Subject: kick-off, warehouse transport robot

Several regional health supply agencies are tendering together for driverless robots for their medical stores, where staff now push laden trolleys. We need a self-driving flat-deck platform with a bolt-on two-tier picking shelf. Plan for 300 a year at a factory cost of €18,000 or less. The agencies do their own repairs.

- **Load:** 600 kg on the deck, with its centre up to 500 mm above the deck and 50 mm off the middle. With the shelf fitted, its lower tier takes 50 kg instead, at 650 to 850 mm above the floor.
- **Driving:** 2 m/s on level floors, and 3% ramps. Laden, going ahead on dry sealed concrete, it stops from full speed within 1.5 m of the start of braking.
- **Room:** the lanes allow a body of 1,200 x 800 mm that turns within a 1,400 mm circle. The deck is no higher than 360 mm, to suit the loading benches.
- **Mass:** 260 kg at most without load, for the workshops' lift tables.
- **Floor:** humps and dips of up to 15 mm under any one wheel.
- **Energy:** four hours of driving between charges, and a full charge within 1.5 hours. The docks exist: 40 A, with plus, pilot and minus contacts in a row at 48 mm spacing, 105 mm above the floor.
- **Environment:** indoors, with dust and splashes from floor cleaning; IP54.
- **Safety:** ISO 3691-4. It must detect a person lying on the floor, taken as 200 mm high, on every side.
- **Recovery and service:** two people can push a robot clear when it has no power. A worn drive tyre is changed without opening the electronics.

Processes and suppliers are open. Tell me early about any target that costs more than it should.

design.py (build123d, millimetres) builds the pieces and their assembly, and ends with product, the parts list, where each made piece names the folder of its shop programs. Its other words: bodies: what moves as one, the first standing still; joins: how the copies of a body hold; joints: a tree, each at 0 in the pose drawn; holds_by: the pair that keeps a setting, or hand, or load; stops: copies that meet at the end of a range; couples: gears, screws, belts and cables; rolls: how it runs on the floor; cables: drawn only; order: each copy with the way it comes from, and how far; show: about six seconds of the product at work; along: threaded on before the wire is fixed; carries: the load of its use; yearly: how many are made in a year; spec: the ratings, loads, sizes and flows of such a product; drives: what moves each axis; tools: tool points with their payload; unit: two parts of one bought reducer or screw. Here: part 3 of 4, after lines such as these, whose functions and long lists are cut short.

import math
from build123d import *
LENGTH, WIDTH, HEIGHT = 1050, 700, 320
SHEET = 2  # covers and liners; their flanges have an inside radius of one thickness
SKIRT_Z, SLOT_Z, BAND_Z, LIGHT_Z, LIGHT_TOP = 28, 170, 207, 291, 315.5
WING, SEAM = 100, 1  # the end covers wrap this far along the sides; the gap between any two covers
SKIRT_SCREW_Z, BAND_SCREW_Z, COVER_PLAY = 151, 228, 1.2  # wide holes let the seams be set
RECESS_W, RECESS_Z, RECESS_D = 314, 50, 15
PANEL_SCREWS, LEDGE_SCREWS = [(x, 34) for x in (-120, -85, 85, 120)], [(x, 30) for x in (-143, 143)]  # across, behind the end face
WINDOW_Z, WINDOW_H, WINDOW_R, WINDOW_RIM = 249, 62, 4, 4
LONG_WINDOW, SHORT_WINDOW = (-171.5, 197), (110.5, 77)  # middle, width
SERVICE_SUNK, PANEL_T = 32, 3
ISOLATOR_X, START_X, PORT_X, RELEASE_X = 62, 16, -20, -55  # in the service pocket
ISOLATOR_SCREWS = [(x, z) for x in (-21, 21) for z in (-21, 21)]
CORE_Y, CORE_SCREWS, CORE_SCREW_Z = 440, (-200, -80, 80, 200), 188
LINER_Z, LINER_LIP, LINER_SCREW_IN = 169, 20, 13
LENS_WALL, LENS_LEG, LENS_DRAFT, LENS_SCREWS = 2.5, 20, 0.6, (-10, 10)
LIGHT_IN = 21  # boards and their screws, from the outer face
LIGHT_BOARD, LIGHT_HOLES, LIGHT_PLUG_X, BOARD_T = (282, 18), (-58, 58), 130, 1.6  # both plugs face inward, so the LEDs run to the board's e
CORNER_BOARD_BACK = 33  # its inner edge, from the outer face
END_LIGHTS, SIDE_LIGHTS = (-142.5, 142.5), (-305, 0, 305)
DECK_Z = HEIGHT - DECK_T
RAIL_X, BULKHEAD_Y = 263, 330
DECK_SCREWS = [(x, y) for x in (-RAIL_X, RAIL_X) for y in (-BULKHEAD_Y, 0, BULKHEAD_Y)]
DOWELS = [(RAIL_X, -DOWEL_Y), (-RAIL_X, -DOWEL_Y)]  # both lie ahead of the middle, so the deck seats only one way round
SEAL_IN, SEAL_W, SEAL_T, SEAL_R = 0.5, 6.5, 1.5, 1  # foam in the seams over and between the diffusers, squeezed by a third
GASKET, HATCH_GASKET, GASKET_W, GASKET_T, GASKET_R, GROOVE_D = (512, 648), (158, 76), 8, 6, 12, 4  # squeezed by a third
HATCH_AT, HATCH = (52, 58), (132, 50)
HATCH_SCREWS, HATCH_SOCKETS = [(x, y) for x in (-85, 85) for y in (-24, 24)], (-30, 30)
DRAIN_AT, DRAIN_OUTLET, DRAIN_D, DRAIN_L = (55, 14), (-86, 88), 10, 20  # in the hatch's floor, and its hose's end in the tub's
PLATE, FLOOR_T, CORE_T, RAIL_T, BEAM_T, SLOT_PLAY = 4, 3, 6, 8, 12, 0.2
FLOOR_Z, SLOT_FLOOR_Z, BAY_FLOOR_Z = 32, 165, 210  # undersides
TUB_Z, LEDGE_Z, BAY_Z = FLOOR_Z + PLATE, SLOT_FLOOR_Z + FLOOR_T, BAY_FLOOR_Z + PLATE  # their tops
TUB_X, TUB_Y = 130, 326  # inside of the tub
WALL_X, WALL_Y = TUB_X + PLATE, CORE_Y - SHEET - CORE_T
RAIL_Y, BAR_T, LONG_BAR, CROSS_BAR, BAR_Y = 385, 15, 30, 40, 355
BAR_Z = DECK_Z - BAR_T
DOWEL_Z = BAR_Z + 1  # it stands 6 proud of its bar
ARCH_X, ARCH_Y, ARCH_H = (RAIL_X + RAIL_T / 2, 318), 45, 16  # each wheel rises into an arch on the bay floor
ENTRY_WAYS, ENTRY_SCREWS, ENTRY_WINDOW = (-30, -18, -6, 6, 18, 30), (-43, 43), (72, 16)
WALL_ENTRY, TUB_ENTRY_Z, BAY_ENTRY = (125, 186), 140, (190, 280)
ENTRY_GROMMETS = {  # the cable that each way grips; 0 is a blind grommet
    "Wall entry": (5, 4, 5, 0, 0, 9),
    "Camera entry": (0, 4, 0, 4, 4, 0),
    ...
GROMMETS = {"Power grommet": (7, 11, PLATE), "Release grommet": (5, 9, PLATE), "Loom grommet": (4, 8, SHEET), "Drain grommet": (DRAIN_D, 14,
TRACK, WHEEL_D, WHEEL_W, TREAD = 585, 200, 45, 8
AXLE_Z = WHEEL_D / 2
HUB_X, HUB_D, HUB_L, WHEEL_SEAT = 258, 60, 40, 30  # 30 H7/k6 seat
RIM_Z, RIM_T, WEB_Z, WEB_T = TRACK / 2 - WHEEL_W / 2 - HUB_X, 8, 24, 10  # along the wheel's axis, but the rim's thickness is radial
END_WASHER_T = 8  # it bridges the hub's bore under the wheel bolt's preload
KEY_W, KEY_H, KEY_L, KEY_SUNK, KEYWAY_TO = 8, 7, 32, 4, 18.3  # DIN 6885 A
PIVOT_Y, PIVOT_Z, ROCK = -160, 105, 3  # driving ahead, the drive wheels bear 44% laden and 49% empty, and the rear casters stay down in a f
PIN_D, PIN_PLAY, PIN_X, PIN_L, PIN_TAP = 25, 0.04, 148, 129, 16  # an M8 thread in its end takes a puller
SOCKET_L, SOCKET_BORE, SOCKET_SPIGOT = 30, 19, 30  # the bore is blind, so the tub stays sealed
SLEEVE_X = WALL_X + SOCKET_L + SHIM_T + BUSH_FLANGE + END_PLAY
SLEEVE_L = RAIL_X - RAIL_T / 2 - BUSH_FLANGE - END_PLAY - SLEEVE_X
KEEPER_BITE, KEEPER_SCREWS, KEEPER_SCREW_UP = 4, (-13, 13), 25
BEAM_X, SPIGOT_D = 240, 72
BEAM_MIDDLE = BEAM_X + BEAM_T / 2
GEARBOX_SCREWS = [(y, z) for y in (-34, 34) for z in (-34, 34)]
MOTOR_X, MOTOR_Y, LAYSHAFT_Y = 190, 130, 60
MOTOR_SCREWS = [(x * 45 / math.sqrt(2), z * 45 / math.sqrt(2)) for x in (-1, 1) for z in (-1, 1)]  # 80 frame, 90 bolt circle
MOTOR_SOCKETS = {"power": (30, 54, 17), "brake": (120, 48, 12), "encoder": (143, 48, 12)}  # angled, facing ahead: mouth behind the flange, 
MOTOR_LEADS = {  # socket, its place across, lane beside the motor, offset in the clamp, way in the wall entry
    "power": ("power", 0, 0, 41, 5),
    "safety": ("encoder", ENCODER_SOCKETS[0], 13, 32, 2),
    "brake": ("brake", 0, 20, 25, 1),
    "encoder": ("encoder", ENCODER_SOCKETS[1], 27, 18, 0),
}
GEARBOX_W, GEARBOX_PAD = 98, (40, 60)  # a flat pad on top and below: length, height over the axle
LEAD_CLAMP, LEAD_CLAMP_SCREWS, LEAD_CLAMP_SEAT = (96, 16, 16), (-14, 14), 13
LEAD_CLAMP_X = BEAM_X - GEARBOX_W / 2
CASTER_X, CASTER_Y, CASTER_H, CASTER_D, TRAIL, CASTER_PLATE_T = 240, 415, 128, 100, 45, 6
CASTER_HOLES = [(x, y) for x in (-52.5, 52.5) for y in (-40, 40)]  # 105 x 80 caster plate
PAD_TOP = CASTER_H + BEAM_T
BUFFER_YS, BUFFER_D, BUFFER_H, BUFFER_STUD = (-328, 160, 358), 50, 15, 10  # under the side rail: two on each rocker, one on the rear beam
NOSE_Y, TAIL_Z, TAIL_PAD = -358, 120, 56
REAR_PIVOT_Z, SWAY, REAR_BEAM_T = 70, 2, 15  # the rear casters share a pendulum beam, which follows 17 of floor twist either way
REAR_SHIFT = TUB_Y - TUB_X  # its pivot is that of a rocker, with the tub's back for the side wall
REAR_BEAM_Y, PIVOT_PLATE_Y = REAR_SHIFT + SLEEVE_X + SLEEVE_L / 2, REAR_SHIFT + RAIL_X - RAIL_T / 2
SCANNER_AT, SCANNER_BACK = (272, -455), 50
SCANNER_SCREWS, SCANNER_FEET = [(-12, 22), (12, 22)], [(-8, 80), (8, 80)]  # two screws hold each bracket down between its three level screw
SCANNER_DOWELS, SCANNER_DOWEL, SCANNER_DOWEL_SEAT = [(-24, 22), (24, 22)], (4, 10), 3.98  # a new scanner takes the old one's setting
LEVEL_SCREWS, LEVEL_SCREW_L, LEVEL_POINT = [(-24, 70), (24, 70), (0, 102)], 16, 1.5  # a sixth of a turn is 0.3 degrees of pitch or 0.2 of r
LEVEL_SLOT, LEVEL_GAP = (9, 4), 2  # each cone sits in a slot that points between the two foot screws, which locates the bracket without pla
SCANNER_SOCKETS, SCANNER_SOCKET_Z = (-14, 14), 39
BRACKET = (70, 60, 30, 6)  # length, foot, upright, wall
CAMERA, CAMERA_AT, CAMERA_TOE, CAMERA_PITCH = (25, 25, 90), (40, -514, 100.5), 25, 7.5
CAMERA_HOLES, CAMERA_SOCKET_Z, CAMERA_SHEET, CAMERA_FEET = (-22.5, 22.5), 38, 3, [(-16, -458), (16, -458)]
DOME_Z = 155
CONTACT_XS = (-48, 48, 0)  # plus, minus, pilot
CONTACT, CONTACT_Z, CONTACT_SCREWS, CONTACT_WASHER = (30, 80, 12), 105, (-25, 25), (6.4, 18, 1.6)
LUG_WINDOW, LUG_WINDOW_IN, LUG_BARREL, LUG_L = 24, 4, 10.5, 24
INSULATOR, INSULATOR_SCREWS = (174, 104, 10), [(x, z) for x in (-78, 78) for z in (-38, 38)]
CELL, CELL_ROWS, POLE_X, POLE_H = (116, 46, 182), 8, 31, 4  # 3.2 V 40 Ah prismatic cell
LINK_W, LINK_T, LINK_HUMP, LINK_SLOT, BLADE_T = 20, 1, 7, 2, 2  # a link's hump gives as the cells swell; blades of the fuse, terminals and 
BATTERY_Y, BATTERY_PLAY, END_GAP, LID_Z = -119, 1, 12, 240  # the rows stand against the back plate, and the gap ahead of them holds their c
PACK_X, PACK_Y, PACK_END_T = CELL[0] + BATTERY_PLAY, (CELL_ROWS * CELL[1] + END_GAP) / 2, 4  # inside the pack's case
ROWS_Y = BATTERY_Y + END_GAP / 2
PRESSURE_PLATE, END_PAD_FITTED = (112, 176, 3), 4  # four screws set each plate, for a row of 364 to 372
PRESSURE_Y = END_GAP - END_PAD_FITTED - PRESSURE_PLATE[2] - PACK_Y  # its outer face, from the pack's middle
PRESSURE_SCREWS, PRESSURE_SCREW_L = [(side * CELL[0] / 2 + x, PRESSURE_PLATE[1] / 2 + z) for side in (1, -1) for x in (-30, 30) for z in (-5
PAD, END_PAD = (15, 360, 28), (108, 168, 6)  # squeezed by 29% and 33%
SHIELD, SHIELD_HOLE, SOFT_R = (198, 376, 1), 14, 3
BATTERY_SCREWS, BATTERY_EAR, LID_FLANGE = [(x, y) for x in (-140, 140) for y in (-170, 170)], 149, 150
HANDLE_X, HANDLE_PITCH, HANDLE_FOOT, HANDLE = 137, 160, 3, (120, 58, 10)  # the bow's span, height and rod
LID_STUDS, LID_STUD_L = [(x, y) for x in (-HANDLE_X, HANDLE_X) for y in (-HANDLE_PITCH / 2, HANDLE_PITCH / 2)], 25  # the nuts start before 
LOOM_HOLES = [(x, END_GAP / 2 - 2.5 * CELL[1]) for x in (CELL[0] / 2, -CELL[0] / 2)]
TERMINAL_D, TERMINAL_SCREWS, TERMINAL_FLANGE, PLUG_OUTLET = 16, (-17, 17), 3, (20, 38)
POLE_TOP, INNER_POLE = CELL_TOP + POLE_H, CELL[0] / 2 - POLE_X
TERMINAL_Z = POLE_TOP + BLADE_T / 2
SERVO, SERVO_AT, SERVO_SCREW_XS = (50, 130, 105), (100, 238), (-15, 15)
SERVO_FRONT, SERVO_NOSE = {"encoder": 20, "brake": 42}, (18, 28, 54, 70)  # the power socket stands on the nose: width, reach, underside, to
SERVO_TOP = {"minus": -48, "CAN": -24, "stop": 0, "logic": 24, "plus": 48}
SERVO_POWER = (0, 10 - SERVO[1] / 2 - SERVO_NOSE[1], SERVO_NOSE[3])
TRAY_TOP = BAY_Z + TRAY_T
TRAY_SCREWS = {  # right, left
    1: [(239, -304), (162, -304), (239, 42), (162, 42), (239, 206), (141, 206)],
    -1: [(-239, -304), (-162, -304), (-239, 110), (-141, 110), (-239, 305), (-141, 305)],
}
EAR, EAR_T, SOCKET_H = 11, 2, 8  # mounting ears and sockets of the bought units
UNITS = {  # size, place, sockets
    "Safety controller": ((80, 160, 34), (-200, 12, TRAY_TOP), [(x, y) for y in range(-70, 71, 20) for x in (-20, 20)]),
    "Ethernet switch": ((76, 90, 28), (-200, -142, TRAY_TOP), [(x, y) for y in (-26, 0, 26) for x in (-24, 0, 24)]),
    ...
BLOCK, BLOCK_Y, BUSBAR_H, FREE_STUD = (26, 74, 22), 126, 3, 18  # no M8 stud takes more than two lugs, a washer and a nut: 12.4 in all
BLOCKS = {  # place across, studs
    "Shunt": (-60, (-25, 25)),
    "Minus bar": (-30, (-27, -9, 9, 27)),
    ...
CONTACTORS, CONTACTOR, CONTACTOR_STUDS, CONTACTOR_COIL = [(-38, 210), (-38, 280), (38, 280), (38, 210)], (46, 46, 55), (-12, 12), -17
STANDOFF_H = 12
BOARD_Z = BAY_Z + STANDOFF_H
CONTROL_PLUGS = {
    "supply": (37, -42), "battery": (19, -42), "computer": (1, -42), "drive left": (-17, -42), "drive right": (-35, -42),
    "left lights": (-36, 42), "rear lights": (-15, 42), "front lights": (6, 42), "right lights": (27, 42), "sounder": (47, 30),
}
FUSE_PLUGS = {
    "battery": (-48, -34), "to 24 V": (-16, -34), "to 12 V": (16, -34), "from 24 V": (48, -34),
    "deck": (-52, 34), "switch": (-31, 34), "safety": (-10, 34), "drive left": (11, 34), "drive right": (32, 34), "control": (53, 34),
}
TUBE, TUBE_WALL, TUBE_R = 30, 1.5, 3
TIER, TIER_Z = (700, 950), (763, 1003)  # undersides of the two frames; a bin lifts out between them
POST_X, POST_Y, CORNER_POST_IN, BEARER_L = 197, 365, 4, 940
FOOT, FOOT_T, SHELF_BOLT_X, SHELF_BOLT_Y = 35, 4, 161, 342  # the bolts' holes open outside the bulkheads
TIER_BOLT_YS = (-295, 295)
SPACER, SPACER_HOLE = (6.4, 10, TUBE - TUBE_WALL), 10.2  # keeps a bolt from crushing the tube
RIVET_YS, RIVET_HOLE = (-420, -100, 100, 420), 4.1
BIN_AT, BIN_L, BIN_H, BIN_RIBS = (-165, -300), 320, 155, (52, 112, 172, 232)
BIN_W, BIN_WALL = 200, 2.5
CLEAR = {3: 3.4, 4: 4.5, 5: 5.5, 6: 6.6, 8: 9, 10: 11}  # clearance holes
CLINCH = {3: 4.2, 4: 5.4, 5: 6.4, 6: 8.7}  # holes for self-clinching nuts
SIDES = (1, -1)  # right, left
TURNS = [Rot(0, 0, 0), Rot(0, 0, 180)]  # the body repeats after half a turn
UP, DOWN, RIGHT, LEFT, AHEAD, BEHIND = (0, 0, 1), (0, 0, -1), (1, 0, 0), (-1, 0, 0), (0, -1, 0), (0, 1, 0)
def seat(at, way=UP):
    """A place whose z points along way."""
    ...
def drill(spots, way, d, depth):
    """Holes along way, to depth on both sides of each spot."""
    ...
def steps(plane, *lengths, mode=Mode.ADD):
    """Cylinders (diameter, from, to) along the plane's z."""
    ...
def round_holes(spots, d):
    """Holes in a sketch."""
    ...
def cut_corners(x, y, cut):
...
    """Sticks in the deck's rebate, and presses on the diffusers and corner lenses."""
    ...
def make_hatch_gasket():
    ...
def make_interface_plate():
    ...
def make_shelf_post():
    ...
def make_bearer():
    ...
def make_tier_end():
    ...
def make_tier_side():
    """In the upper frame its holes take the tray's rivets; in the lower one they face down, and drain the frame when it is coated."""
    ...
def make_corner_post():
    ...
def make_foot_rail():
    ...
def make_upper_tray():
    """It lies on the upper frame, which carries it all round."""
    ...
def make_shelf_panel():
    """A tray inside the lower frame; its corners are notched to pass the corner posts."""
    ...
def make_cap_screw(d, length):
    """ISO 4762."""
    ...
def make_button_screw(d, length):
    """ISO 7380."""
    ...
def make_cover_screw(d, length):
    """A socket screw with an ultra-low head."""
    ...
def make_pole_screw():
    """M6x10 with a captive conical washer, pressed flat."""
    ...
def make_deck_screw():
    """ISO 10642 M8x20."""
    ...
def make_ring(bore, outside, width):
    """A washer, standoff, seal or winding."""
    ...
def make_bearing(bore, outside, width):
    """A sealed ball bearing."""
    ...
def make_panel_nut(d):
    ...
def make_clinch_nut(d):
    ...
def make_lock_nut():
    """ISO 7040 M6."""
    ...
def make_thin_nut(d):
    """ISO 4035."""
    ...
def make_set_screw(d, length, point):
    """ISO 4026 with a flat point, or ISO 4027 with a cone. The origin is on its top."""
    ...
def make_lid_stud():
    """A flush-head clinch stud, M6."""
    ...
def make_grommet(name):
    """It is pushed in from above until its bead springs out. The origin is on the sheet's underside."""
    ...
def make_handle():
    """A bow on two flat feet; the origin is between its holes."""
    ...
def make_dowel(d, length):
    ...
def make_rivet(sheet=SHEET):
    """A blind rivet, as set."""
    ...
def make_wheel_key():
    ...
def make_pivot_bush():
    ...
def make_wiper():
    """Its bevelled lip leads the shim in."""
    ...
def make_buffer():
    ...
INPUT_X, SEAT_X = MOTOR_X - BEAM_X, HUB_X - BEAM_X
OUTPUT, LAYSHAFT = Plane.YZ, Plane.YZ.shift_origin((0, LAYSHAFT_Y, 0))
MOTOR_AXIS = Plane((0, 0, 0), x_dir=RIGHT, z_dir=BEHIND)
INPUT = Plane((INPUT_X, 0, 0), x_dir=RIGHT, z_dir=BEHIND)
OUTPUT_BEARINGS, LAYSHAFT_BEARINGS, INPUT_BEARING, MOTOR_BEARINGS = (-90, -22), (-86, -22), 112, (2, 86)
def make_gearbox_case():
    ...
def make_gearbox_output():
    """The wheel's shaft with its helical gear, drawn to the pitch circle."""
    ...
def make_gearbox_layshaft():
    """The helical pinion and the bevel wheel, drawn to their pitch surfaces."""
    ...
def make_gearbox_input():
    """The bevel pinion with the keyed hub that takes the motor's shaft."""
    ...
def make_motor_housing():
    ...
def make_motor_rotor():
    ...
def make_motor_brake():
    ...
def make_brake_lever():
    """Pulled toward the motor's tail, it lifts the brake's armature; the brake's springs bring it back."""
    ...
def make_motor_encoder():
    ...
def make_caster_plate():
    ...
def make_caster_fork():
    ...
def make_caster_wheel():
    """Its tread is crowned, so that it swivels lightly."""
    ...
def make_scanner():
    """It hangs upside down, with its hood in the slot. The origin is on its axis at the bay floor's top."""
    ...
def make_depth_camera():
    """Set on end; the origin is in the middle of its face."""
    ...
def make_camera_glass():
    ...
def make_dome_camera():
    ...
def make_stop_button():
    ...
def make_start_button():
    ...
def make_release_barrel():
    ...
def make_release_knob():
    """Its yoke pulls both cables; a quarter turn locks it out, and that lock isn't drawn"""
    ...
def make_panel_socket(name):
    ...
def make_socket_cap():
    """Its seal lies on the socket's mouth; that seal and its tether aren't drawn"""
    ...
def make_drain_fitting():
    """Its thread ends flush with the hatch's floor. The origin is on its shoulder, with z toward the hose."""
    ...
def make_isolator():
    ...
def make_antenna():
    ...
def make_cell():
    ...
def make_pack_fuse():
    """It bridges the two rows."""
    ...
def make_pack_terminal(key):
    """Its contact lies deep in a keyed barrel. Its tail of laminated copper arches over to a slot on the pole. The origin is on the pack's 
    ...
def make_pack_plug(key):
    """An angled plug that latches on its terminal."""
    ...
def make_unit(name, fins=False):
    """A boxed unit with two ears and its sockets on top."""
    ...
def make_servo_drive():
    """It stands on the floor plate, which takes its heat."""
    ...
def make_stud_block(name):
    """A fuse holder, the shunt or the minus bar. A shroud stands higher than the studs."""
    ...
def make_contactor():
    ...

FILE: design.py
def make_lug(barrel):
    """An angled ring lug."""
    with BuildPart() as lug:
        with BuildSketch():
            Circle(6)
            Rectangle(barrel - 1, LUG_BARREL + 1, align=(Align.CENTER, Align.MIN))
            Circle(3.2, mode=Mode.SUBTRACT)
        extrude(amount=BLADE_T)
        steps(Plane((0, LUG_BARREL, 0)), (barrel, 0, LUG_L))
    return lug.part


def make_entry_plate(name):
    """It splits, so that leads go in with their plugs on."""
    with BuildPart() as plate:
        with BuildSketch():
            RectangleRounded(98, 28, 6)
            for x, d in zip(ENTRY_WAYS, ENTRY_GROMMETS[name]):
                if d:
                    round_holes([(x, 0)], d)
            round_holes([(x, 0) for x in ENTRY_SCREWS], CLEAR[4])
        extrude(amount=6)
    return plate.part


def make_lead_clamp():
    """It grips each of the motor's leads twice, so that no pull reaches a plug. Its two halves are drawn as one"""
    length, width, height = LEAD_CLAMP
    with BuildPart() as clamp:
        with BuildSketch():
            RectangleRounded(length, width, 2)
            RectangleRounded(width, GEARBOX_PAD[0], 4)
        extrude(amount=height)
        with Locations(*[(0, y, height) for y in LEAD_CLAMP_SCREWS]):
            CounterBoreHole(CLEAR[4] / 2, 4, height - LEAD_CLAMP_SEAT)
        for *_, offset, way in MOTOR_LEADS.values():
            drill([(side * offset, 0, height / 2) for side in SIDES], BEHIND, ENTRY_GROMMETS["Wall entry"][way], width)
    return clamp.part


# ---------------------------------------------------------------- bought: on the shelf
def make_tube_plug():
    """The origin is on the tube's end."""
    with BuildPart() as plug:
        with BuildSketch():
            RectangleRounded(TUBE, TUBE, TUBE_R)
        extrude(amount=3)
        chamfer(plug.edges().group_by(Axis.Z)[-1], 1.5)
        with BuildSketch():
            RectangleRounded(TUBE - 2 * TUBE_WALL, TUBE - 2 * TUBE_WALL, TUBE_R)
            Rectangle(TUBE - 4 * TUBE_WALL, TUBE - 4 * TUBE_WALL, mode=Mode.SUBTRACT)
        extrude(amount=-12)
    return plug.part


def make_bin():
    """A stacking bin with a hopper front. The origin is under the middle of its back."""
    half, lip, shoulder, front = BIN_W / 2 - 5, 60, 243, 265
    with BuildPart() as box:
        with BuildSketch(Plane.XZ):  # side walls
            with BuildLine():
                Polyline((shoulder, BIN_H), (0, BIN_H), (6, 0), (front, 0), (BIN_L - 18, lip), (BIN_L, lip))
                RadiusArc((BIN_L, lip), (shoulder, BIN_H), -103)
            make_face()
        extrude(amount=half, both=True)
        with BuildSketch(Plane.XZ):  # the rolled rim along the top and down the hopper
            with BuildLine():
                Polyline((shoulder, BIN_H), (-7, BIN_H), (-7, BIN_H - 4), (shoulder - 1, BIN_H - 4))
                RadiusArc((shoulder - 1, BIN_H - 4), (BIN_L - 5, lip + 24), 99)
                Polyline((BIN_L - 5, lip + 24), (BIN_L - 18, lip + 20), (BIN_L - 18, lip), (BIN_L + 1, lip), (BIN_L - 1, lip + 25))
                RadiusArc((BIN_L - 1, lip + 25), (shoulder, BIN_H), -103)
            make_face()
        extrude(amount=BIN_W / 2, both=True)
        for x in BIN_RIBS:  # tapered ribs with sloping flanks
            for z, crest in ((0, 10), (BIN_H - 2, 1)):
                with BuildSketch(Plane.XY.offset(z)):
                    Polygon(*[(x + a, b) for a, b in cut_corners(crest + 4, BIN_W / 2, 4)], align=None)
            loft()
        with BuildSketch(Plane.XZ):
            Polygon((BIN_WALL, BIN_H), (6 + BIN_WALL, BIN_WALL), (front - 1.5, BIN_WALL), (BIN_L - 21, lip), (BIN_L - 21, lip + 25), (BIN_L + 5, lip + 25), (BIN_L + 5, BIN_H), align=None)
        extrude(amount=half - BIN_WALL, both=True, mode=Mode.SUBTRACT)
    return box.part


# ---------------------------------------------------------------- places
def across(x, z=0, t=0):
    """A plate that stands along the robot: its sketch lies in y and z, and its thickness t is centred on x."""
    return Plane.YZ.offset(x - t / 2).location * Pos(0, z)


TURN_OVER, UPRIGHT, LENGTHWISE = Rot(180, 0, 0), Rot(0, 90, 0), Rot(0, 0, 90)
FLIPS = [Rot(0, 0, 0), Rot(0, 180, 0)]  # the left gearbox, caster pad and caster seat are the right ones turned over
GEARBOXES = [Pos(side * BEAM_X, 0, AXLE_Z) * flip for side, flip in zip(SIDES, FLIPS)]
ROTORS = [box * Pos(INPUT_X, MOTOR_Y) for box in GEARBOXES]
MOTORS = [Pos(side * MOTOR_X, MOTOR_Y, AXLE_Z) for side in SIDES]
LEAD_CLAMPS = [Pos(side * LEAD_CLAMP_X, 0, AXLE_Z + GEARBOX_PAD[1]) for side in SIDES]
WHEELS = [box * Plane((SEAT_X, 0, 0), x_dir=UP, z_dir=RIGHT).location for box in GEARBOXES]
PIVOTS = [  # z outward along the pin, y toward its keeper: both rockers, and the rear beam
    *[Plane((0, PIVOT_Y, PIVOT_Z), x_dir=(0, side, 0), z_dir=(side, 0, 0)).location for side in SIDES],
    Plane((0, REAR_SHIFT, REAR_PIVOT_Z), x_dir=UP, z_dir=BEHIND).location,
]
SLEEVE_ENDS = [pivot * end for pivot in PIVOTS for end in (Pos(0, 0, SLEEVE_X + SLEEVE_L), Pos(0, 0, SLEEVE_X) * TURN_OVER)]
CASTERS = [Pos(side * CASTER_X, way * CASTER_Y, CASTER_H) for way in (-1, 1) for side in SIDES]
TAIL_PADS = [Pos(side * RAIL_X, BUFFER_YS[1], TAIL_Z) for side in SIDES]
BUFFERS = [
    *[Pos(side * RAIL_X, y, z + BEAM_T) for side in SIDES for y, z in zip(BUFFER_YS, (CASTER_H, TAIL_Z))],
    *[Pos(side * RAIL_X, BUFFER_YS[2], PAD_TOP) for side in SIDES],
]
SERVOS = [Pos(side * SERVO_AT[0], SERVO_AT[1], TUB_Z) for side in SIDES]
PACK = Pos(0, BATTERY_Y, 0)
CELLS = [Pos(side * CELL[0] / 2, ROWS_Y + (k - (CELL_ROWS - 1) / 2) * CELL[1], TUB_Z + SHEET) for side in SIDES for k in range(CELL_ROWS)]
LINKS = [Pos(side * (CELL[0] / 2 + POLE_X * (-1) ** k), ROWS_Y + (k + 1 - CELL_ROWS / 2) * CELL[1], POLE_TOP) * Rot(0, 0, 90) for side in SIDES for k in range(CELL_ROWS - 1)]
POLE_SEATS = [  # the inner poles at the ends of each row carry the fuse and the terminals
    cell * Pos(way * POLE_X, 0, CELL[2] + POLE_H + (BLADE_T if k % CELL_ROWS in (0, CELL_ROWS - 1) and way * cell.position.X < 0 else LINK_T))
    for k, cell in enumerate(CELLS) for way in SIDES
]
PRESSURE_PLATES = [PACK * Pos(side * CELL[0] / 2, PRESSURE_Y + PRESSURE_PLATE[2], TUB_Z + SHEET) * Plane.XZ.location for side in SIDES]
PACK_FRONT = PACK * Pos(0, -PACK_Y, TUB_Z + SHEET) * Plane.XZ.location
TERMINALS = [Plane((side * INNER_POLE, BATTERY_Y + PACK_Y + PACK_END_T, TERMINAL_Z), x_dir=RIGHT, z_dir=BEHIND).location for side in SIDES]  # plus, minus

ENTRIES = [
    *[Plane((side * WALL_X, *WALL_ENTRY), x_dir=BEHIND, z_dir=(side, 0, 0)).location for side in SIDES],
    *[Plane((0, way * (TUB_Y + PLATE), TUB_ENTRY_Z), x_dir=RIGHT, z_dir=(0, way, 0)).location for way in (-1, 1)],
    *[Plane((side * BAY_ENTRY[0], way * (BULKHEAD_Y + PLATE), BAY_ENTRY[1]), x_dir=RIGHT, z_dir=(0, way, 0)).location for way in (-1, 1) for side in SIDES],
]
TUB_FRONT, TUB_REAR, FRONT_RIGHT, FRONT_LEFT, REAR_RIGHT, REAR_LEFT = range(2, 8)
OUTWARD = Plane.XZ.location  # from a cover's place: x along it, y up, z out
INWARD = OUTWARD * TURN_OVER
*STOPS, SERVICE_PANEL = [place * Pos(0, sunk, WINDOW_Z - BAY_Z) * OUTWARD for place, _, sunk in POCKETS]
START, PORT, RELEASE, ISOLATOR = [SERVICE_PANEL * Pos(x, 0) for x in (START_X, PORT_X, RELEASE_X, ISOLATOR_X)]
PANES = [end * Pos(x, SHEET, WINDOW_Z) * OUTWARD for end, (x, _) in ((ENDS[0], LONG_WINDOW), (ENDS[0], SHORT_WINDOW), (ENDS[1], SHORT_WINDOW))]
DOME = ENDS[0] * Pos(0, RECESS_D, DOME_Z) * OUTWARD
CHARGER = ENDS[1] * Pos(0, RECESS_D + SHEET, CONTACT_Z) * OUTWARD
CONTACT_STUDS = [CHARGER * Pos(x, z, -INSULATOR[2]) * TURN_OVER for x in CONTACT_XS for z in CONTACT_SCREWS]
CONTACT_LUGS = [CHARGER * Pos(x, 0) * TURN_OVER * Rot(0, 0, -90) for x in CONTACT_XS]
HATCH_PLATE = Pos(*HATCH_AT, DECK_Z)
DECK_SOCKETS = [HATCH_PLATE * Pos(x, 0) for x in HATCH_SOCKETS]
DRAIN = HATCH_PLATE * Pos(*DRAIN_AT, -PANEL_T) * TURN_OVER
PANEL_PARTS = [*STOPS, START, PORT, *DECK_SOCKETS, RELEASE]
SEAMS = [face * Plane((side * diffuser_half(length), SEAL_IN + SEAL_W / 2, (LIGHT_Z + LIGHT_TOP) / 2), x_dir=BEHIND, z_dir=(side, 0, 0)).location for faces, length in ((ENDS, WIDTH), (FLANKS, LENGTH)) for face in faces for side in SIDES]
LIGHTS = [face * Pos(x, LIGHT_IN, LIGHT_Z + LENS_WALL) for end, flank in zip(ENDS, FLANKS) for face, boards in ((end, END_LIGHTS), (flank, SIDE_LIGHTS)) for x in boards]
CORNER_LIGHTS = [corner * Pos(0, 0, LIGHT_Z + LENS_WALL) for corner in CORNERS]
SHELF_BOLTS = [(side * SHELF_BOLT_X, way * SHELF_BOLT_Y, HEIGHT + FOOT_T) for side in SIDES for way in (-1, 1)]

if __name__ == "__main__":
    side_wall, shim, caster_seat, pivot_socket, core_wall = make_side_wall(), make_pivot_shim(), make_caster_seat(), make_pivot_socket(), make_core_wall()
    side_rail, bulkhead, long_bar, cross_bar, dowel = make_side_rail(), make_bulkhead(), make_long_bar(), make_cross_bar(), make_dowel(8, 20)
    beam, pad, sleeve, bush, pin, keeper, buffer = make_rocker_beam(), make_caster_pad(), make_rocker_sleeve(), make_pivot_bush(), make_pivot_pin(), make_keeper(), make_buffer()
    case, output, layshaft, pinion, seal = make_gearbox_case(), make_gearbox_output(), make_gearbox_layshaft(), make_gearbox_input(), make_ring(35, 52, 7)
    bearing_6007, bearing_6201, bearing_6806, bearing_6004 = make_bearing(35, 62, 14), make_bearing(12, 32, 10), make_bearing(30, 42, 7), make_bearing(20, 42, 12)
    housing, winding, rotor, brake, lever, encoder = make_motor_housing(), make_ring(41, 68, 60), make_motor_rotor(), make_motor_brake(), make_brake_lever(), make_motor_encoder()
    centre, tread, key, end_washer, lead_clamp = make_wheel_centre(), make_tread(), make_wheel_key(), make_end_washer(), make_lead_clamp()
    caster_plate, fork, caster_wheel, tail_pad, arch = make_caster_plate(), make_caster_fork(), make_caster_wheel(), make_tail_pad(), make_wheel_arch()
    cell, link, cell_pad, end_pad, pole_screw, lid_stud, handle = make_cell(), make_cell_link(), make_cell_pad(), make_end_pad(), make_pole_screw(), make_lid_stud(), make_handle()
    servo, contactor, wall_entry, contact_lug, seam_seal = make_servo_drive(), make_contactor(), make_entry_plate("Wall entry"), make_lug(8), make_seam_seal()
    block = {name: Pos(x, BLOCK_Y, TUB_Z) * make_stud_block(name) for name, (x, _) in BLOCKS.items()}
    grommet = {name: make_grommet(name) for name in GROMMETS}
    end_liner, side_liner, end_skirt, side_skirt, end_band, side_band = make_end_liner(), make_side_liner(), make_end_skirt(), make_side_skirt(), make_end_band(), make_side_band()
    scanner, scanner_bracket, scanner_liner, camera, glass, contact = make_scanner(), make_scanner_bracket(), make_scanner_liner(), make_depth_camera(), make_camera_glass(), make_charge_contact()
    button_pocket, stop_button, socket_cap, panel_nut, short_window, antenna = make_button_pocket(), make_stop_button(), make_socket_cap(), make_panel_nut(22), make_short_window(), make_antenna()
    end_diffuser, side_diffuser, lens, light_board, corner_board, standoff = make_end_diffuser(), make_side_diffuser(), make_corner_lens(), make_light_board(), make_corner_board(), make_ring(3, CLINCH[3], STANDOFF_H)
    foot_rail, post, bearer, tier_end, tier_side, corner_post = make_foot_rail(), make_shelf_post(), make_bearer(), make_tier_end(), make_tier_side(), make_corner_post()
    deck_screw, rivet, tray_rivet, tube_plug, washer, contact_washer = make_deck_screw(), make_rivet(), make_rivet(PANEL_T), make_tube_plug(), make_ring(10.5, 20, 2), make_ring(*CONTACT_WASHER)
    lock_nut, wiper, spacer, lock_washer, skirt_screw, band_screw = make_lock_nut(), make_wiper(), make_ring(*SPACER), make_ring(10.7, 16.6, 2), make_cover_screw(6, 10), make_cover_screw(5, 8)
    clinch = {d: make_clinch_nut(d) for d in CLINCH}
    thin_nut = {d: make_thin_nut(d) for d in (5, 6)}
    pressure_plate, pressure_screw, level_screw, scanner_dowel = make_pressure_plate(), make_set_screw(5, PRESSURE_SCREW_L, 3.5), make_set_screw(6, LEVEL_SCREW_L, LEVEL_POINT), make_dowel(*SCANNER_DOWEL)
    cap = {size: make_cap_screw(*size) for size in ((3, 6), (4, 6), (4, 10), (4, 16), (4, 20), (5, 12), (5, 16), (6, 10), (6, 20), (8, 25), (10, 16), (10, 30))}
    button = {size: make_button_screw(*size) for size in ((3, 8), (4, 8), (4, 10), (5, 8), (6, 40))}

    assembly = Compound(children=[
        Pos(0, 0, FLOOR_Z) * make_floor_plate(),  # Floor plate-1
        *[across(side * (TUB_X + PLATE / 2), TUB_Z, PLATE) * side_wall for side in SIDES],  # Side wall
        Pos(0, -TUB_Y, TUB_Z) * OUTWARD * make_tub_end(),  # Tub end-1
        Pos(0, TUB_Y + PLATE, TUB_Z) * OUTWARD * make_tub_back(),  # Tub back-1
        Pos(0, PIVOT_PLATE_Y + RAIL_T, REAR_PIVOT_Z) * OUTWARD * make_pivot_plate(),  # Pivot plate-1
        Pos(0, PIVOT_PLATE_Y + RAIL_T, FLOOR_Z) * make_rear_sill(),  # Rear sill-1
        *[pivot * Pos(0, 0, WALL_X) * pivot_socket for pivot in PIVOTS],  # Pivot socket
        Pos(0, 0, SLOT_FLOOR_Z) * make_slot_floor(),  # Slot floor-1
        *[flank * Pos(x, SHEET + FLOOR_T, SKIRT_SCREW_Z) * INWARD * clinch[6] for flank in FLANKS for x in cover_screws()],  # Skirt nut
        *[turn * Pos(0, -WALL_Y, LEDGE_Z) * OUTWARD * core_wall for turn in TURNS],  # Core wall
        Pos(0, 0, BAY_FLOOR_Z) * make_bay_floor(),  # Bay floor-1
        *[flank * Pos(x, SHEET + PLATE, BAND_SCREW_Z) * INWARD * clinch[5] for flank in FLANKS for x in cover_screws()],  # Band nut
        *[across(side * RAIL_X, BAY_Z, RAIL_T) * side_rail for side in SIDES],  # Side rail
        *[turn * Pos(ARCH_X[0], 0, BAY_Z + ARCH_H - SHEET) * arch for turn in TURNS],  # Wheel arch
        *[turn * Pos(0, -BULKHEAD_Y, BAY_Z) * OUTWARD * bulkhead for turn in TURNS],  # Bulkhead
        *[Pos(side * RAIL_X, 0, BAR_Z + BAR_T / 2) * LENGTHWISE * long_bar for side in SIDES],  # Long bar
        *[turn * Pos(0, CROSS_BAR / 2 - BAR_Y, BAR_Z + BAR_T / 2) * cross_bar for turn in TURNS],  # Cross bar
        *[Pos(*at, DOWEL_Z) * dowel for at in DOWELS],  # Dowel
        *[Pos(*at, BAY_FLOOR_Z) * grommet["Power grommet"] for at in POWER_GROMMETS],  # Power grommet
        *[Pos(*at, BAY_FLOOR_Z) * grommet["Release grommet"] for at in RELEASE_GROMMETS],  # Release grommet
        Pos(*DRAIN_OUTLET, FLOOR_Z) * grommet["Drain grommet"],  # Drain grommet-1
        *[across(side * BEAM_MIDDLE, PIVOT_Z, BEAM_T) * Pos(PIVOT_Y, 0) * beam for side in SIDES],  # Rocker beam
        *[place * Pos(0, 0, BEAM_T / 2) * flip * pad for place, flip in zip(CASTERS, FLIPS)],  # Caster pad
        *[place * tail_pad for place in TAIL_PADS],  # Tail pad
        Pos(0, REAR_BEAM_Y, REAR_PIVOT_Z) * OUTWARD * make_rear_beam(),  # Rear beam-1
        *[place * Pos(0, 0, BEAM_T / 2) * flip * caster_seat for place, flip in zip(CASTERS[2:], FLIPS)],  # Caster seat
        *[place * buffer for place in BUFFERS],  # Buffer
        *[pivot * Pos(0, 0, SLEEVE_X) * sleeve for pivot in PIVOTS],  # Rocker sleeve
        *[place * bush for place in SLEEVE_ENDS],  # Pivot bush
        *[place * wiper for place in SLEEVE_ENDS],  # Wiper ring
        *[pivot * Pos(0, 0, WALL_X + SOCKET_L) * shim for pivot in PIVOTS],  # Pivot shim
        *[pivot * Pos(0, 0, PIN_X) * pin for pivot in PIVOTS],  # Pivot pin
        *[pivot * Pos(0, 0, RAIL_X + RAIL_T / 2) * keeper for pivot in PIVOTS],  # Keeper
        *[pivot * Pos(x, KEEPER_SCREW_UP, RAIL_X + RAIL_T / 2 + PLATE) * cap[6, 10] for pivot in PIVOTS for x in KEEPER_SCREWS],  # Keeper screw
        *[box * case for box in GEARBOXES],  # Gearbox case
        *[box * output for box in GEARBOXES],  # Gearbox output
        *[box * layshaft for box in GEARBOXES],  # Gearbox layshaft
        *[box * pinion for box in GEARBOXES],  # Gearbox input
        *[box * OUTPUT.offset(x).location * bearing_6007 for box in GEARBOXES for x in OUTPUT_BEARINGS],  # Output bearing
        *[box * LAYSHAFT.offset(x).location * bearing_6201 for box in GEARBOXES for x in LAYSHAFT_BEARINGS],  # Layshaft bearing
        *[box * INPUT.offset(INPUT_BEARING).location * bearing_6806 for box in GEARBOXES],  # Input bearing
        *[box * OUTPUT.offset(-3).location * seal for box in GEARBOXES],  # Oil seal
        *[box * seat((BEAM_T, *at), RIGHT) * cap[8, 25] for box in GEARBOXES for at in GEARBOX_SCREWS],  # Gearbox screw
        *[motor * housing for motor in MOTORS],  # Motor housing
        *[motor * MOTOR_AXIS.offset(20).location * winding for motor in MOTORS],  # Motor stator
        *[place * rotor for place in ROTORS],  # Motor rotor
        *[motor * MOTOR_AXIS.offset(y).location * bearing_6004 for motor in MOTORS for y in MOTOR_BEARINGS],  # Motor bearing
        *[motor * brake for motor in MOTORS],  # Motor brake
        *[motor * lever for motor in MOTORS],  # Brake lever
        *[motor * encoder for motor in MOTORS],  # Motor encoder
        *[motor * seat((x, 8, z), BEHIND) * cap[5, 16] for motor in MOTORS for x, z in MOTOR_SCREWS],  # Motor screw
        *[place * lead_clamp for place in LEAD_CLAMPS],  # Lead clamp
        *[place * Pos(0, y, LEAD_CLAMP_SEAT) * cap[4, 20] for place in LEAD_CLAMPS for y in LEAD_CLAMP_SCREWS],  # Lead clamp screw
        *[box * Pos(SEAT_X + HUB_L / 2, 0, WHEEL_SEAT / 2 - KEY_SUNK) * key for box in GEARBOXES],  # Wheel key
        *[wheel * centre for wheel in WHEELS],  # Wheel centre
        *[wheel * Pos(0, 0, RIM_Z + WHEEL_W / 2) * tread for wheel in WHEELS],  # Tread
        *[wheel * Pos(0, 0, HUB_L) * end_washer for wheel in WHEELS],  # End washer
        *[wheel * Pos(0, 0, HUB_L + END_WASHER_T) * lock_washer for wheel in WHEELS],  # Lock washer
        *[wheel * Pos(0, 0, HUB_L + END_WASHER_T + 2) * cap[10, 30] for wheel in WHEELS],  # Wheel bolt
        *[place * caster_plate for place in CASTERS],  # Caster plate
        *[place * fork for place in CASTERS],  # Caster fork
        *[place * seat((side * 17.4, TRAIL, CASTER_D / 2 - CASTER_H), RIGHT) * caster_wheel for place in CASTERS for side in SIDES],  # Caster wheel
        *[place * seat((*at, -CASTER_PLATE_T), DOWN) * cap[10, 16] for place in CASTERS for at in CASTER_HOLES],  # Caster screw
        *[place * servo for place in SERVOS],  # Servo drive
        *[Pos(*at, TUB_Z + EAR_T) * cap[4, 6] for at in SERVO_SCREWS],  # Servo screw
        block["Shunt"],  # Shunt-1
        block["Minus bar"],  # Minus bar-1
        block["Manager fuse"],  # Manager fuse-1
        block["Auxiliary fuse"],  # Auxiliary fuse-1
        block["Main fuse"],  # Main fuse-1
        *[Pos(*at, TUB_Z) * contactor for at in CONTACTORS],  # Contactor
        *[Pos(*at, TUB_Z + EAR_T) * cap[4, 6] for at in SWITCHGEAR_SCREWS],  # Switchgear screw
        *[place * wall_entry for place in ENTRIES[:2]],  # Wall entry
        ENTRIES[TUB_FRONT] * make_entry_plate("Camera entry"),  # Camera entry-1
        ENTRIES[TUB_REAR] * make_entry_plate("Charge entry"),  # Charge entry-1
        ENTRIES[FRONT_RIGHT] * make_entry_plate("Front right entry"),  # Front right entry-1
        ENTRIES[FRONT_LEFT] * make_entry_plate("Front left entry"),  # Front left entry-1
        ENTRIES[REAR_RIGHT] * make_entry_plate("Rear right entry"),  # Rear right entry-1
        ENTRIES[REAR_LEFT] * make_entry_plate("Rear left entry"),  # Rear left entry-1
        *[place * Pos(x, 0, 6) * cap[4, 10] for place in ENTRIES for x in ENTRY_SCREWS],  # Entry screw
        PACK * Pos(0, 0, TUB_Z) * make_battery_tray(),  # Battery tray-1
        PACK_FRONT * make_pack_front(),  # Pack front-1
        PACK * Pos(0, PACK_Y + PACK_END_T, TUB_Z + SHEET) * OUTWARD * make_pack_back(),  # Pack back-1
        *[PACK * Pos(*at, BAY_Z) * lid_stud for at in LID_STUDS],  # Lid stud
        *[place * pressure_plate for place in PRESSURE_PLATES],  # Pressure plate
        *[place * Pos(0, PRESSURE_PLATE[1] / 2, -END_PAD[2]) * end_pad for place in PRESSURE_PLATES],  # End pad
        *[PACK_FRONT * Pos(*at, PRESSURE_SCREW_L - PRESSURE_Y - PACK_Y) * pressure_screw for at in PRESSURE_SCREWS],  # Pressure screw
        *[PACK_FRONT * Pos(*at, PACK_END_T) * thin_nut[5] for at in PRESSURE_SCREWS],  # Pressure nut
        *[place * cell for place in CELLS],  # Cell
        *[place * link for place in LINKS],  # Cell link
        Pos(0, CELLS[0].position.Y, POLE_TOP) * make_pack_fuse(),  # Pack fuse-1
        TERMINALS[0] * make_pack_terminal(0),  # Plus terminal-1
        TERMINALS[1] * make_pack_terminal(180),  # Minus terminal-1
        *[place * Pos(x, 0, TERMINAL_FLANGE) * cap[4, 6] for place in TERMINALS for x in TERMINAL_SCREWS],  # Terminal screw
        TERMINALS[0] * make_pack_plug(0),  # Plus plug-1
        TERMINALS[1] * make_pack_plug(180),  # Minus plug-1
        *[place * pole_screw for place in POLE_SEATS],  # Pole screw
        *[Pos(side * (CELL[0] - PAD[0] / 2 - 1), ROWS_Y, LID_Z - PAD[2] / 2) * cell_pad for side in SIDES],  # Cell pad
        PACK * Pos(0, 0, LID_Z) * make_battery_lid(),  # Battery lid-1
        *[PACK * Pos(*at, LID_Z) * TURN_OVER * clinch[4] for at in LID_SCREWS],  # Lid nut
        *[PACK * Pos(*at, LID_Z) * grommet["Loom grommet"] for at in LOOM_HOLES],  # Loom grommet
        PACK * Pos(0, 0, LID_Z - SHIELD[2]) * make_pole_shield(),  # Pole shield-1
        *[PACK * Pos(side * HANDLE_X, 0, BAY_Z + 2 * SHEET) * handle for side in SIDES],  # Pack handle
        *[PACK * Pos(*at, BAY_Z + 2 * SHEET + HANDLE_FOOT) * lock_nut for at in LID_STUDS],  # Handle nut
        *[PACK * Pos(*at, BAY_Z + SHEET) * button[5, 8] for at in BATTERY_SCREWS],  # Battery screw
        Pos(0, 0, BAY_Z) * make_electronics_tray(),  # Electronics tray-1
        Pos(0, 0, BAY_Z) * make_supply_tray(),  # Supply tray-1
        *[Pos(*at, TRAY_TOP) * button[4, 10] for side in SIDES for at in TRAY_SCREWS[side]],  # Tray screw
        Pos(UNITS["Safety controller"][1]) * make_unit("Safety controller"),  # Safety controller-1
        Pos(UNITS["Ethernet switch"][1]) * make_unit("Ethernet switch"),  # Ethernet switch-1
        Pos(UNITS["Radio"][1]) * make_unit("Radio"),  # Radio-1
        Pos(UNITS["Computer"][1]) * make_unit("Computer", fins=True),  # Computer-1
        Pos(UNITS["Converter 24 V"][1]) * make_unit("Converter 24 V", fins=True),  # Converter 24 V-1
        Pos(UNITS["Converter 12 V"][1]) * make_unit("Converter 12 V", fins=True),  # Converter 12 V-1
        Pos(UNITS["Battery manager"][1]) * make_unit("Battery manager"),  # Battery manager-1
        Pos(UNITS["Sounder"][1]) * make_unit("Sounder"),  # Sounder-1
        *[Pos(*p, at[2] + EAR_T) * cap[4, 6] for size, at, _ in UNITS.values() for p in ear_holes(size, at)],  # Unit screw
        *[Pos(*at, BAY_Z) * standoff for at in BOARD_POSTS],  # Standoff
        CONTROL_PLACE * make_control_board(),  # Control board-1
        FUSE_PLACE * make_fuse_board(),  # Fuse board-1
        *[Pos(*at, BOARD_Z + BOARD_T) * cap[3, 6] for at in BOARD_POSTS],  # Board screw
        *[turn * Pos(0, -CORE_Y, LINER_Z) * end_liner for turn in TURNS],  # End liner
        *[turn * seat((x, -CORE_Y, CORE_SCREW_Z), AHEAD) * button[5, 8] for turn in TURNS for x in CORE_SCREWS],  # End liner screw
        *[turn * liner_place(-1) * Pos(0, 0, LINER_Z) * scanner_liner for turn in TURNS],  # Scanner liner
        *[turn * liner_place(1) * Pos(0, 0, LINER_Z) * side_liner for turn in TURNS],  # Side liner
        *[Pos(*at, BAY_FLOOR_Z - SHEET) * TURN_OVER * clinch[4] for at in liner_screws()],  # Liner nut
        *[Pos(*at, BAY_Z) * button[4, 8] for at in liner_screws()],  # Side liner screw
        *[place * scanner for place in SCANNERS],  # Scanner
        *[place * Pos(0, SCANNER_BACK, LEVEL_GAP) * scanner_bracket for place in SCANNERS],  # Scanner bracket
        *[place * seat((x, SCANNER_BACK + BRACKET[3], z), AHEAD) * scanner_dowel for place in SCANNERS for x, z in SCANNER_DOWELS],  # Scanner dowel
        *[place * Pos(*at, LEVEL_SCREW_L - (LEVEL_SLOT[1] - LEVEL_POINT) / 2) * level_screw for place in SCANNERS for at in LEVEL_SCREWS],  # Level screw
        *[place * Pos(*at, LEVEL_GAP + BRACKET[3]) * thin_nut[6] for place in SCANNERS for at in LEVEL_SCREWS],  # Level nut

        *[place * seat((x, SCANNER_BACK + BRACKET[3], z), BEHIND) * cap[5, 12] for place in SCANNERS for x, z in SCANNER_SCREWS],  # Scanner screw
        *[place * Pos(*at, LEVEL_GAP + BRACKET[3]) * cap[4, 16] for place in SCANNERS for at in SCANNER_FEET],  # Scanner foot screw
        Pos(0, CAMERA_FEET[0][1], TUB_Z) * make_camera_bracket(),  # Camera bracket-1
        *[place * camera for place in CAMERAS],  # Depth camera
        *[place * glass for place in CAMERAS],  # Camera glass
        *[place * seat((0, CAMERA[1] + CAMERA_SHEET, z), BEHIND) * cap[3, 6] for place in CAMERAS for z in CAMERA_HOLES],  # Camera screw
        *[Pos(*at, TUB_Z + CAMERA_SHEET) * button[4, 8] for at in CAMERA_FEET],  # Camera foot screw
        ENDS[0] * Pos(0, RECESS_D, TUB_Z) * make_camera_panel(),  # Camera panel-1
        DOME * make_dome_camera(),  # Dome camera-1
        DOME * Pos(0, 0, -SHEET) * TURN_OVER * make_panel_nut(12),  # Dome nut-1
        ENDS[1] * Pos(0, RECESS_D, TUB_Z) * make_charge_panel(),  # Charge panel-1
        CHARGER * Pos(0, 0, -INSULATOR[2]) * make_insulator(),  # Insulator-1
        *[CHARGER * Pos(x, 0) * contact for x in CONTACT_XS],  # Charge contact
        *[place * contact_washer for place in CONTACT_STUDS],  # Contact washer
        *[place * Pos(0, 0, CONTACT_WASHER[2]) * cap[6, 20] for place in CONTACT_STUDS],  # Contact screw
        *[place * contact_lug for place in CONTACT_LUGS[:2]],  # Contact lug
        CONTACT_LUGS[2] * make_lug(4),  # Pilot lug-1
        *[place * Pos(0, 0, BLADE_T) * pole_screw for place in CONTACT_LUGS],  # Lug screw
        *[CHARGER * Pos(*at, SHEET) * button[4, 10] for at in INSULATOR_SCREWS],  # Insulator screw
        *[end * Pos(*at, TUB_Z + SHEET) * clinch[5] for end in ENDS for at in PANEL_SCREWS],  # Clinch nut
        *[end * seat((*at, FLOOR_Z), DOWN) * button[5, 8] for end in ENDS for at in PANEL_SCREWS],  # Panel screw
        *[end * Pos(*at, SLOT_Z) * clinch[4] for end in ENDS for at in LEDGE_SCREWS],  # Ledge nut
        *[end * seat((*at, SLOT_FLOOR_Z), DOWN) * button[4, 8] for end in ENDS for at in LEDGE_SCREWS],  # Ledge screw
        *[place * button_pocket for place, *_ in POCKETS[:-1]],  # Button pocket
        SERVICE * make_service_pocket(),  # Service pocket-1
        *[place * Pos(*at, PANEL_T) * button[4, 8] for place, *size in POCKETS for at in pocket_screws(*size)],  # Pocket screw
        *[place * stop_button for place in STOPS],  # Stop button
        START * make_start_button(),  # Start button-1
        PORT * make_panel_socket("Panel socket"),  # Panel socket-1
        DECK_SOCKETS[0] * make_panel_socket("Safety socket"),  # Safety socket-1
        DECK_SOCKETS[1] * make_panel_socket("Power socket"),  # Power socket-1
        *[place * socket_cap for place in (PORT, *DECK_SOCKETS)],  # Socket cap
        RELEASE * make_release_barrel(),  # Release barrel-1
        RELEASE * make_release_knob(),  # Release knob-1
        *[place * Pos(0, 0, -PANEL_T) * TURN_OVER * panel_nut for place in PANEL_PARTS],  # Panel nut
        ISOLATOR * make_isolator(),  # Isolator-1
        *[ISOLATOR * Pos(*at, -PANEL_T) * TURN_OVER * clinch[4] for at in ISOLATOR_SCREWS],  # Isolator nut
        *[ISOLATOR * Pos(*at, 4) * button[4, 10] for at in ISOLATOR_SCREWS],  # Isolator screw
        *[end * Pos(0, 0, SKIRT_Z) * end_skirt for end in ENDS],  # End skirt
        *[flank * Pos(0, 0, SKIRT_Z) * side_skirt for flank in FLANKS],  # Side skirt
        *[flank * Pos(x, 0, SKIRT_SCREW_Z) * OUTWARD * skirt_screw for flank in FLANKS for x in cover_screws()],  # Skirt screw
        *[end * Pos(0, 0, BAND_Z) * end_band for end in ENDS],  # End band
        *[flank * Pos(0, 0, BAND_Z) * side_band for flank in FLANKS],  # Side band
        *[flank * Pos(x, 0, BAND_SCREW_Z) * OUTWARD * band_screw for flank in FLANKS for x in cover_screws()],  # Band screw
        PANES[0] * make_long_window(),  # Long window-1
        *[place * short_window for place in PANES[1:]],  # Short window
        *[place * Pos(0, 0, -SHEET) * TURN_OVER * antenna for place in PANES[::2]],  # Antenna
        *[end * Pos(0, 0, LIGHT_Z) * end_diffuser for end in ENDS],  # End diffuser
        *[flank * Pos(0, 0, LIGHT_Z) * side_diffuser for flank in FLANKS],  # Side diffuser
        *[corner * Pos(0, 0, LIGHT_Z) * lens for corner in CORNERS],  # Corner lens
        *[place * seam_seal for place in SEAMS],  # Seam seal
        *[place * light_board for place in LIGHTS],  # Light board
        *[place * Pos(x, 0, BOARD_T) * button[3, 8] for place in LIGHTS for x in LIGHT_HOLES],  # Light screw
        *[place * Pos(x, 0, -LENS_WALL - SHEET) * TURN_OVER * clinch[3] for place in LIGHTS for x in LIGHT_HOLES],  # Light nut
        *[place * corner_board for place in CORNER_LIGHTS],  # Corner board
        *[place * Pos(x, LIGHT_IN, BOARD_T) * button[3, 8] for place in CORNER_LIGHTS for x in LENS_SCREWS],  # Lens screw
        *[corner * Pos(x, LIGHT_IN, LIGHT_Z - SHEET) * TURN_OVER * clinch[3] for corner in CORNERS for x in LENS_SCREWS],  # Lens nut
        Pos(0, 0, DECK_Z) * make_deck(),  # Deck-1
        Pos(0, 0, HEIGHT) * make_deck_mat(),  # Deck mat-1
        Pos(0, 0, DECK_Z + GROOVE_D - GASKET_T) * make_deck_gasket(),  # Deck gasket-1
        Pos(0, 0, LIGHT_TOP + SEAM - SEAL_T) * make_edge_seal(),  # Edge seal-1
        HATCH_PLATE * Pos(0, 0, GROOVE_D - GASKET_T) * make_hatch_gasket(),  # Hatch gasket-1
        HATCH_PLATE * Pos(0, 0, -PANEL_T) * make_interface_plate(),  # Interface plate-1
        DRAIN * make_drain_fitting(),  # Drain fitting-1
        *[HATCH_PLATE * seat((*at, -PANEL_T), DOWN) * button[4, 8] for at in HATCH_SCREWS],  # Interface screw
        *[Pos(*at, HEIGHT) * deck_screw for at in DECK_SCREWS],  # Deck screw
        *[turn * Pos(POST_X - TUBE / 2, 0, HEIGHT) * LENGTHWISE * foot_rail for turn in TURNS],  # Foot rail
        *[Pos(side * POST_X, way * POST_Y, (HEIGHT + TIER_Z[0] - TUBE) / 2) * UPRIGHT * post for side in SIDES for way in (-1, 1)],  # Shelf post
        *[Pos(side * POST_X, 0, TIER_Z[0] - TUBE / 2) * LENGTHWISE * bearer for side in SIDES],  # Bearer
        *[turn * Pos(0, (TUBE - TIER[1]) / 2, z + TUBE / 2) * tier_end for z in TIER_Z for turn in TURNS],  # Tier end
        *[turn * Pos((TIER[0] - TUBE) / 2, 0, z + TUBE / 2) * LENGTHWISE * flip * tier_side for z, flip in zip(TIER_Z, FLIPS[::-1]) for turn in TURNS],  # Tier side
        *[Pos(side * ((TIER[0] - TUBE) / 2 - CORNER_POST_IN), way * ((TIER[1] - TUBE) / 2 - CORNER_POST_IN), (sum(TIER_Z) + TUBE) / 2) * UPRIGHT * corner_post for side in SIDES for way in (-1, 1)],  # Corner post
        *[turn * Pos(side * POST_X, -BEARER_L / 2, TIER_Z[0] - TUBE / 2) * OUTWARD * tube_plug for turn in TURNS for side in SIDES],  # Tube plug
        Pos(0, 0, TIER_Z[0]) * make_shelf_panel(),  # Shelf panel-1
        *[Pos(side * POST_X, y, TIER_Z[0] + SHEET) * rivet for side in SIDES for y in RIVET_YS],  # Rivet
        Pos(0, 0, TIER_Z[1] + TUBE) * make_upper_tray(),  # Upper tray-1
        *[Pos(side * (TIER[0] - TUBE) / 2, y, TIER_Z[1] + TUBE + PANEL_T) * tray_rivet for side in SIDES for y in RIVET_YS],  # Tray rivet
        *[Pos(side * POST_X, y, TIER_Z[0] - SPACER[2]) * spacer for side in SIDES for y in TIER_BOLT_YS],  # Tier spacer
        *[Pos(side * POST_X, y, TIER_Z[0] + SHEET) * button[6, 40] for side in SIDES for y in TIER_BOLT_YS],  # Tier bolt
        *[Pos(side * POST_X, y, TIER_Z[0] - TUBE) * TURN_OVER * lock_nut for side in SIDES for y in TIER_BOLT_YS],  # Tier nut
        *[Pos(at) * washer for at in SHELF_BOLTS],  # Shelf washer
        *[Pos(at) * Pos(0, 0, 2) * cap[10, 30] for at in SHELF_BOLTS],  # Shelf bolt
        Pos(*BIN_AT, TIER_Z[0] + SHEET) * make_bin(),  # Bin-1
    ])


# ---------------------------------------------------------------- wiring
# 48 V rail: 16 LiFePO4 cells, 51.2 V 40 Ah, with a 100 A fuse in the middle of the pack and two touch-proof plugs. 10 mm2 leads run through the 80 A main fuse,
#   the isolator and contactor 4, which the battery manager opens on a cell's voltage, temperature or current. Contactors 1 and 2, in series, feed both servo drives
#   (25 A each, 50 A peak). Minus returns by the minus bar and the shunt. The frame carries no current.
# Charging: 40 A from the plus contact through contactor 3 to the pack's side of the isolator, so a locked-off robot stays dead on its dock.
# The battery manager takes 48 V from behind the isolator through its 2 A fuse, and makes its own 24 V for coils 3 and 4. The dock's 24 V on the pilot contact
#   also wakes and feeds it, so it closes contactor 3 on a flat pack too, and only at the dock.
# 48 V auxiliary: from contactor 4 through a 10 A fuse at the tap and the fuse board to the 24 V converter (7.5 A fuse) and the 12 V converter (3 A fuse).
# 24 V rail: 10 A from its converter through the fuse board to the safety controller, the control board, the Ethernet switch, the deck's socket,
#   and each drive's logic and brake, which stay alive in a stop.
# 12 V rail: 5 A from its converter to the computer, which feeds the three cameras by USB. The radio takes PoE from the switch.
# Each servo drive has a motor lead (4 x 2.5 mm2), a 24 V brake lead and an encoder lead; CAN comes from the control board, and the stop lead from the safety controller.
# The safety controller feeds and reads both scanners, two chains of two stop buttons, the start button and the brake release's switch, in two channels. It takes
#   speed and direction from each encoder's second output, switches the scanners' fields by them, limits the speed, to 0.5 m/s in reverse, and reports to the computer by Ethernet.
# A stop is of category 1: the drives ramp down under power at 1.5 m/s2, or 0.5 m/s2 in reverse, into the pack or their resistors, while the safety controller watches the ramp. At rest, or if
#   the ramp fails, it takes the torque off and the brakes close. A stop button also opens contactors 1 and 2; their mirror contacts are read back through the coil leads.
#   The scanners keep the field of the speed at which a stop began until its time has run out, so a skidding wheel can't shrink it.
# The brake release needs no power: it pulls both brakes' levers by Bowden cables, and its switch keeps the torque off while it is out.
# The control board drives the sounder and each band of lights through a fuse of its own. Each half of an end band has its own lead, which runs on to its corner board
#   and carries the amber of that side, so a turn shows from ahead and behind. The last board of a side band has its second plug spare.
# The battery manager's two looms branch to every cell link and to the thermistors; only their trunks are drawn
# The leads are tied into looms, and end in crimped lugs on the studs and in latching plugs elsewhere; ties, plugs and those lugs are left out
def bends(d, points, body="frame"):
    """The points and headings of a cable, with round corners. After the first point, a pair is a place at the same height."""
    path = []
    for p in points:
        path.append(Vector(*p, path[-1].Z) if len(p) == 2 else Vector(p))
    ways = [(b - a).normalized() for a, b in zip(path, path[1:])]
    marks = [(path[0], ways[0])]
    for corner, before, after in zip(path[1:], ways, ways[1:]):
        setback = 3.5 * d * math.tan(math.radians(before.get_angle(after)) / 2)
        marks += [(corner - before * setback, before), (corner + after * setback, after)] if setback > 0.5 else []
    marks.append((path[-1], ways[-1]))
    return [[body, [round(v, 2) for v in at], [round(v, 4) for v in way]] for at, way in marks]


def lead(d, colour, *points, start=(), end=()):
    return {"d": d, "finish": f"{colour} rubber", "through": [*start, *bends(d, points), *end]}


def leave(end, length):
    """Straight out of a plug or stud, which is a place with z along its lead."""
    return spot(end), spot(end, z=length)


def reach(end, length):
    return leave(end, length)[::-1]


def inward(entry, way, outside, inside):
    """In through one way of an entry plate."""
    return [spot(ENTRIES[entry], ENTRY_WAYS[way], 0, z) for z in (outside, -inside)]


def down_through(at, top, above, below):
    """Through a grommet in the sheet with that top."""
    return (*at, top + above), (*at, top - below)


def plug(unit, k, x=0):
    size, at, sockets = UNITS[unit]
    return Pos(at) * Pos(x, 0) * Pos(*sockets[k], size[2] + SOCKET_H)


def control_plug(name, x=0):
    return CONTROL_PLACE * Pos(x, 0) * Pos(*CONTROL_PLUGS[name], BOARD_T + SOCKET_H)


def fuse_plug(name, x=0):
    return FUSE_PLACE * Pos(x, 0) * Pos(*FUSE_PLUGS[name], BOARD_T + SOCKET_H + 2)


def servo_plug(n, name):
    if name in SERVO_FRONT:
        return SERVOS[n] * seat((0, -SERVO[1] / 2 - SOCKET_H, SERVO_FRONT[name]), AHEAD)
    return SERVOS[n] * Pos(SERVO_POWER if name == "power" else (0, SERVO_TOP[name], SERVO[2])) * Pos(0, 0, SOCKET_H)


def pack_plug(n):
    return TERMINALS[n] * seat((0, PLUG_OUTLET[1], PLUG_OUTLET[0]), BEHIND)


def stud(name, k, x=0):
    """Two lugs on one stud stand to either side of it."""
    return Pos(BLOCKS[name][0] + x, BLOCK_Y + BLOCKS[name][1][k], TUB_Z + BLOCK[2] + BUSBAR_H + FREE_STUD)


def contactor_stud(n, k, y=0):
    return Pos(*CONTACTORS[n - 1], TUB_Z) * Pos(CONTACTOR_STUDS[k], y, CONTACTOR[2] + FREE_STUD)


def coil(n):
    return Pos(*CONTACTORS[n - 1], TUB_Z) * Pos(0, CONTACTOR_COIL, CONTACTOR[2] + SOCKET_H)


def back(place, depth, x=0, y=0):
    """The back of a panel part."""
    return place * Pos(x, y, -depth) * TURN_OVER


def contact_lug_end(n):
    return CONTACT_LUGS[n] * Pos(0, LUG_BARREL, LUG_L)


def scanner_plug(n, k):
    return SCANNERS[n] * seat((SCANNER_SOCKETS[k], SCANNER_BACK + 12, SCANNER_SOCKET_Z), BEHIND)


def camera_plug(n):
    return CAMERAS[n] * seat((0, CAMERA[1] + 3, CAMERA_SOCKET_Z), BEHIND)


def light_plug(n, end):
    return LIGHTS[n] * seat((end * LIGHT_PLUG_X, LIGHT_BOARD[1] / 2 - 1, BOARD_T + 2), BEHIND)


def corner_plug(n):
    return CORNER_LIGHTS[n] * seat((0, CORNER_BOARD_BACK - 1, BOARD_T + 2), BEHIND)


def motor_lead(n, name, colour, inside, *points):
    """From its plug it runs ahead through the clamp on the gearbox, turns and comes back through it. From there a free bow of 7.5 diameters' radius or more
    to the wall entry takes the rocker's swing."""
    socket, x, lane, offset, way = MOTOR_LEADS[name]
    body, side, d, (y, z, _) = f"{('right', 'left')[n]} rocker", SIDES[n], ENTRY_GROMMETS["Wall entry"][way], MOTOR_SOCKETS[socket]
    clamped, half = lambda across, along: spot(LEAD_CLAMPS[n], side * across, along, LEAD_CLAMP[2] / 2), LEAD_CLAMP[1] / 2
    beside = [(x, y), *([(x, 88), (lane, 52)] if lane else []), (lane, -18)]
    run = bends(d, [*[spot(MOTORS[n], side * a, b, z) for a, b in beside], clamped(-offset, half + 16), clamped(-offset, -half)], body)
    turn = [[body, clamped(0, -half - offset), (side, 0, 0)], *[[body, clamped(offset, along), BEHIND] for along in (-half, half)]]
    return lead(d, colour, *inward(n, way, 6, inside), *points, start=run + turn)


def drive_lead(n, name, colour):
    x, y, z = spot(servo_plug(n, name))
    corner = [(x, WALL_ENTRY[0] + ENTRY_WAYS[MOTOR_LEADS[name][-1]], z)] if name in SERVO_FRONT else []
    return motor_lead(n, name, colour, WALL_X - SERVO_AT[0], *corner, (x, y, z))
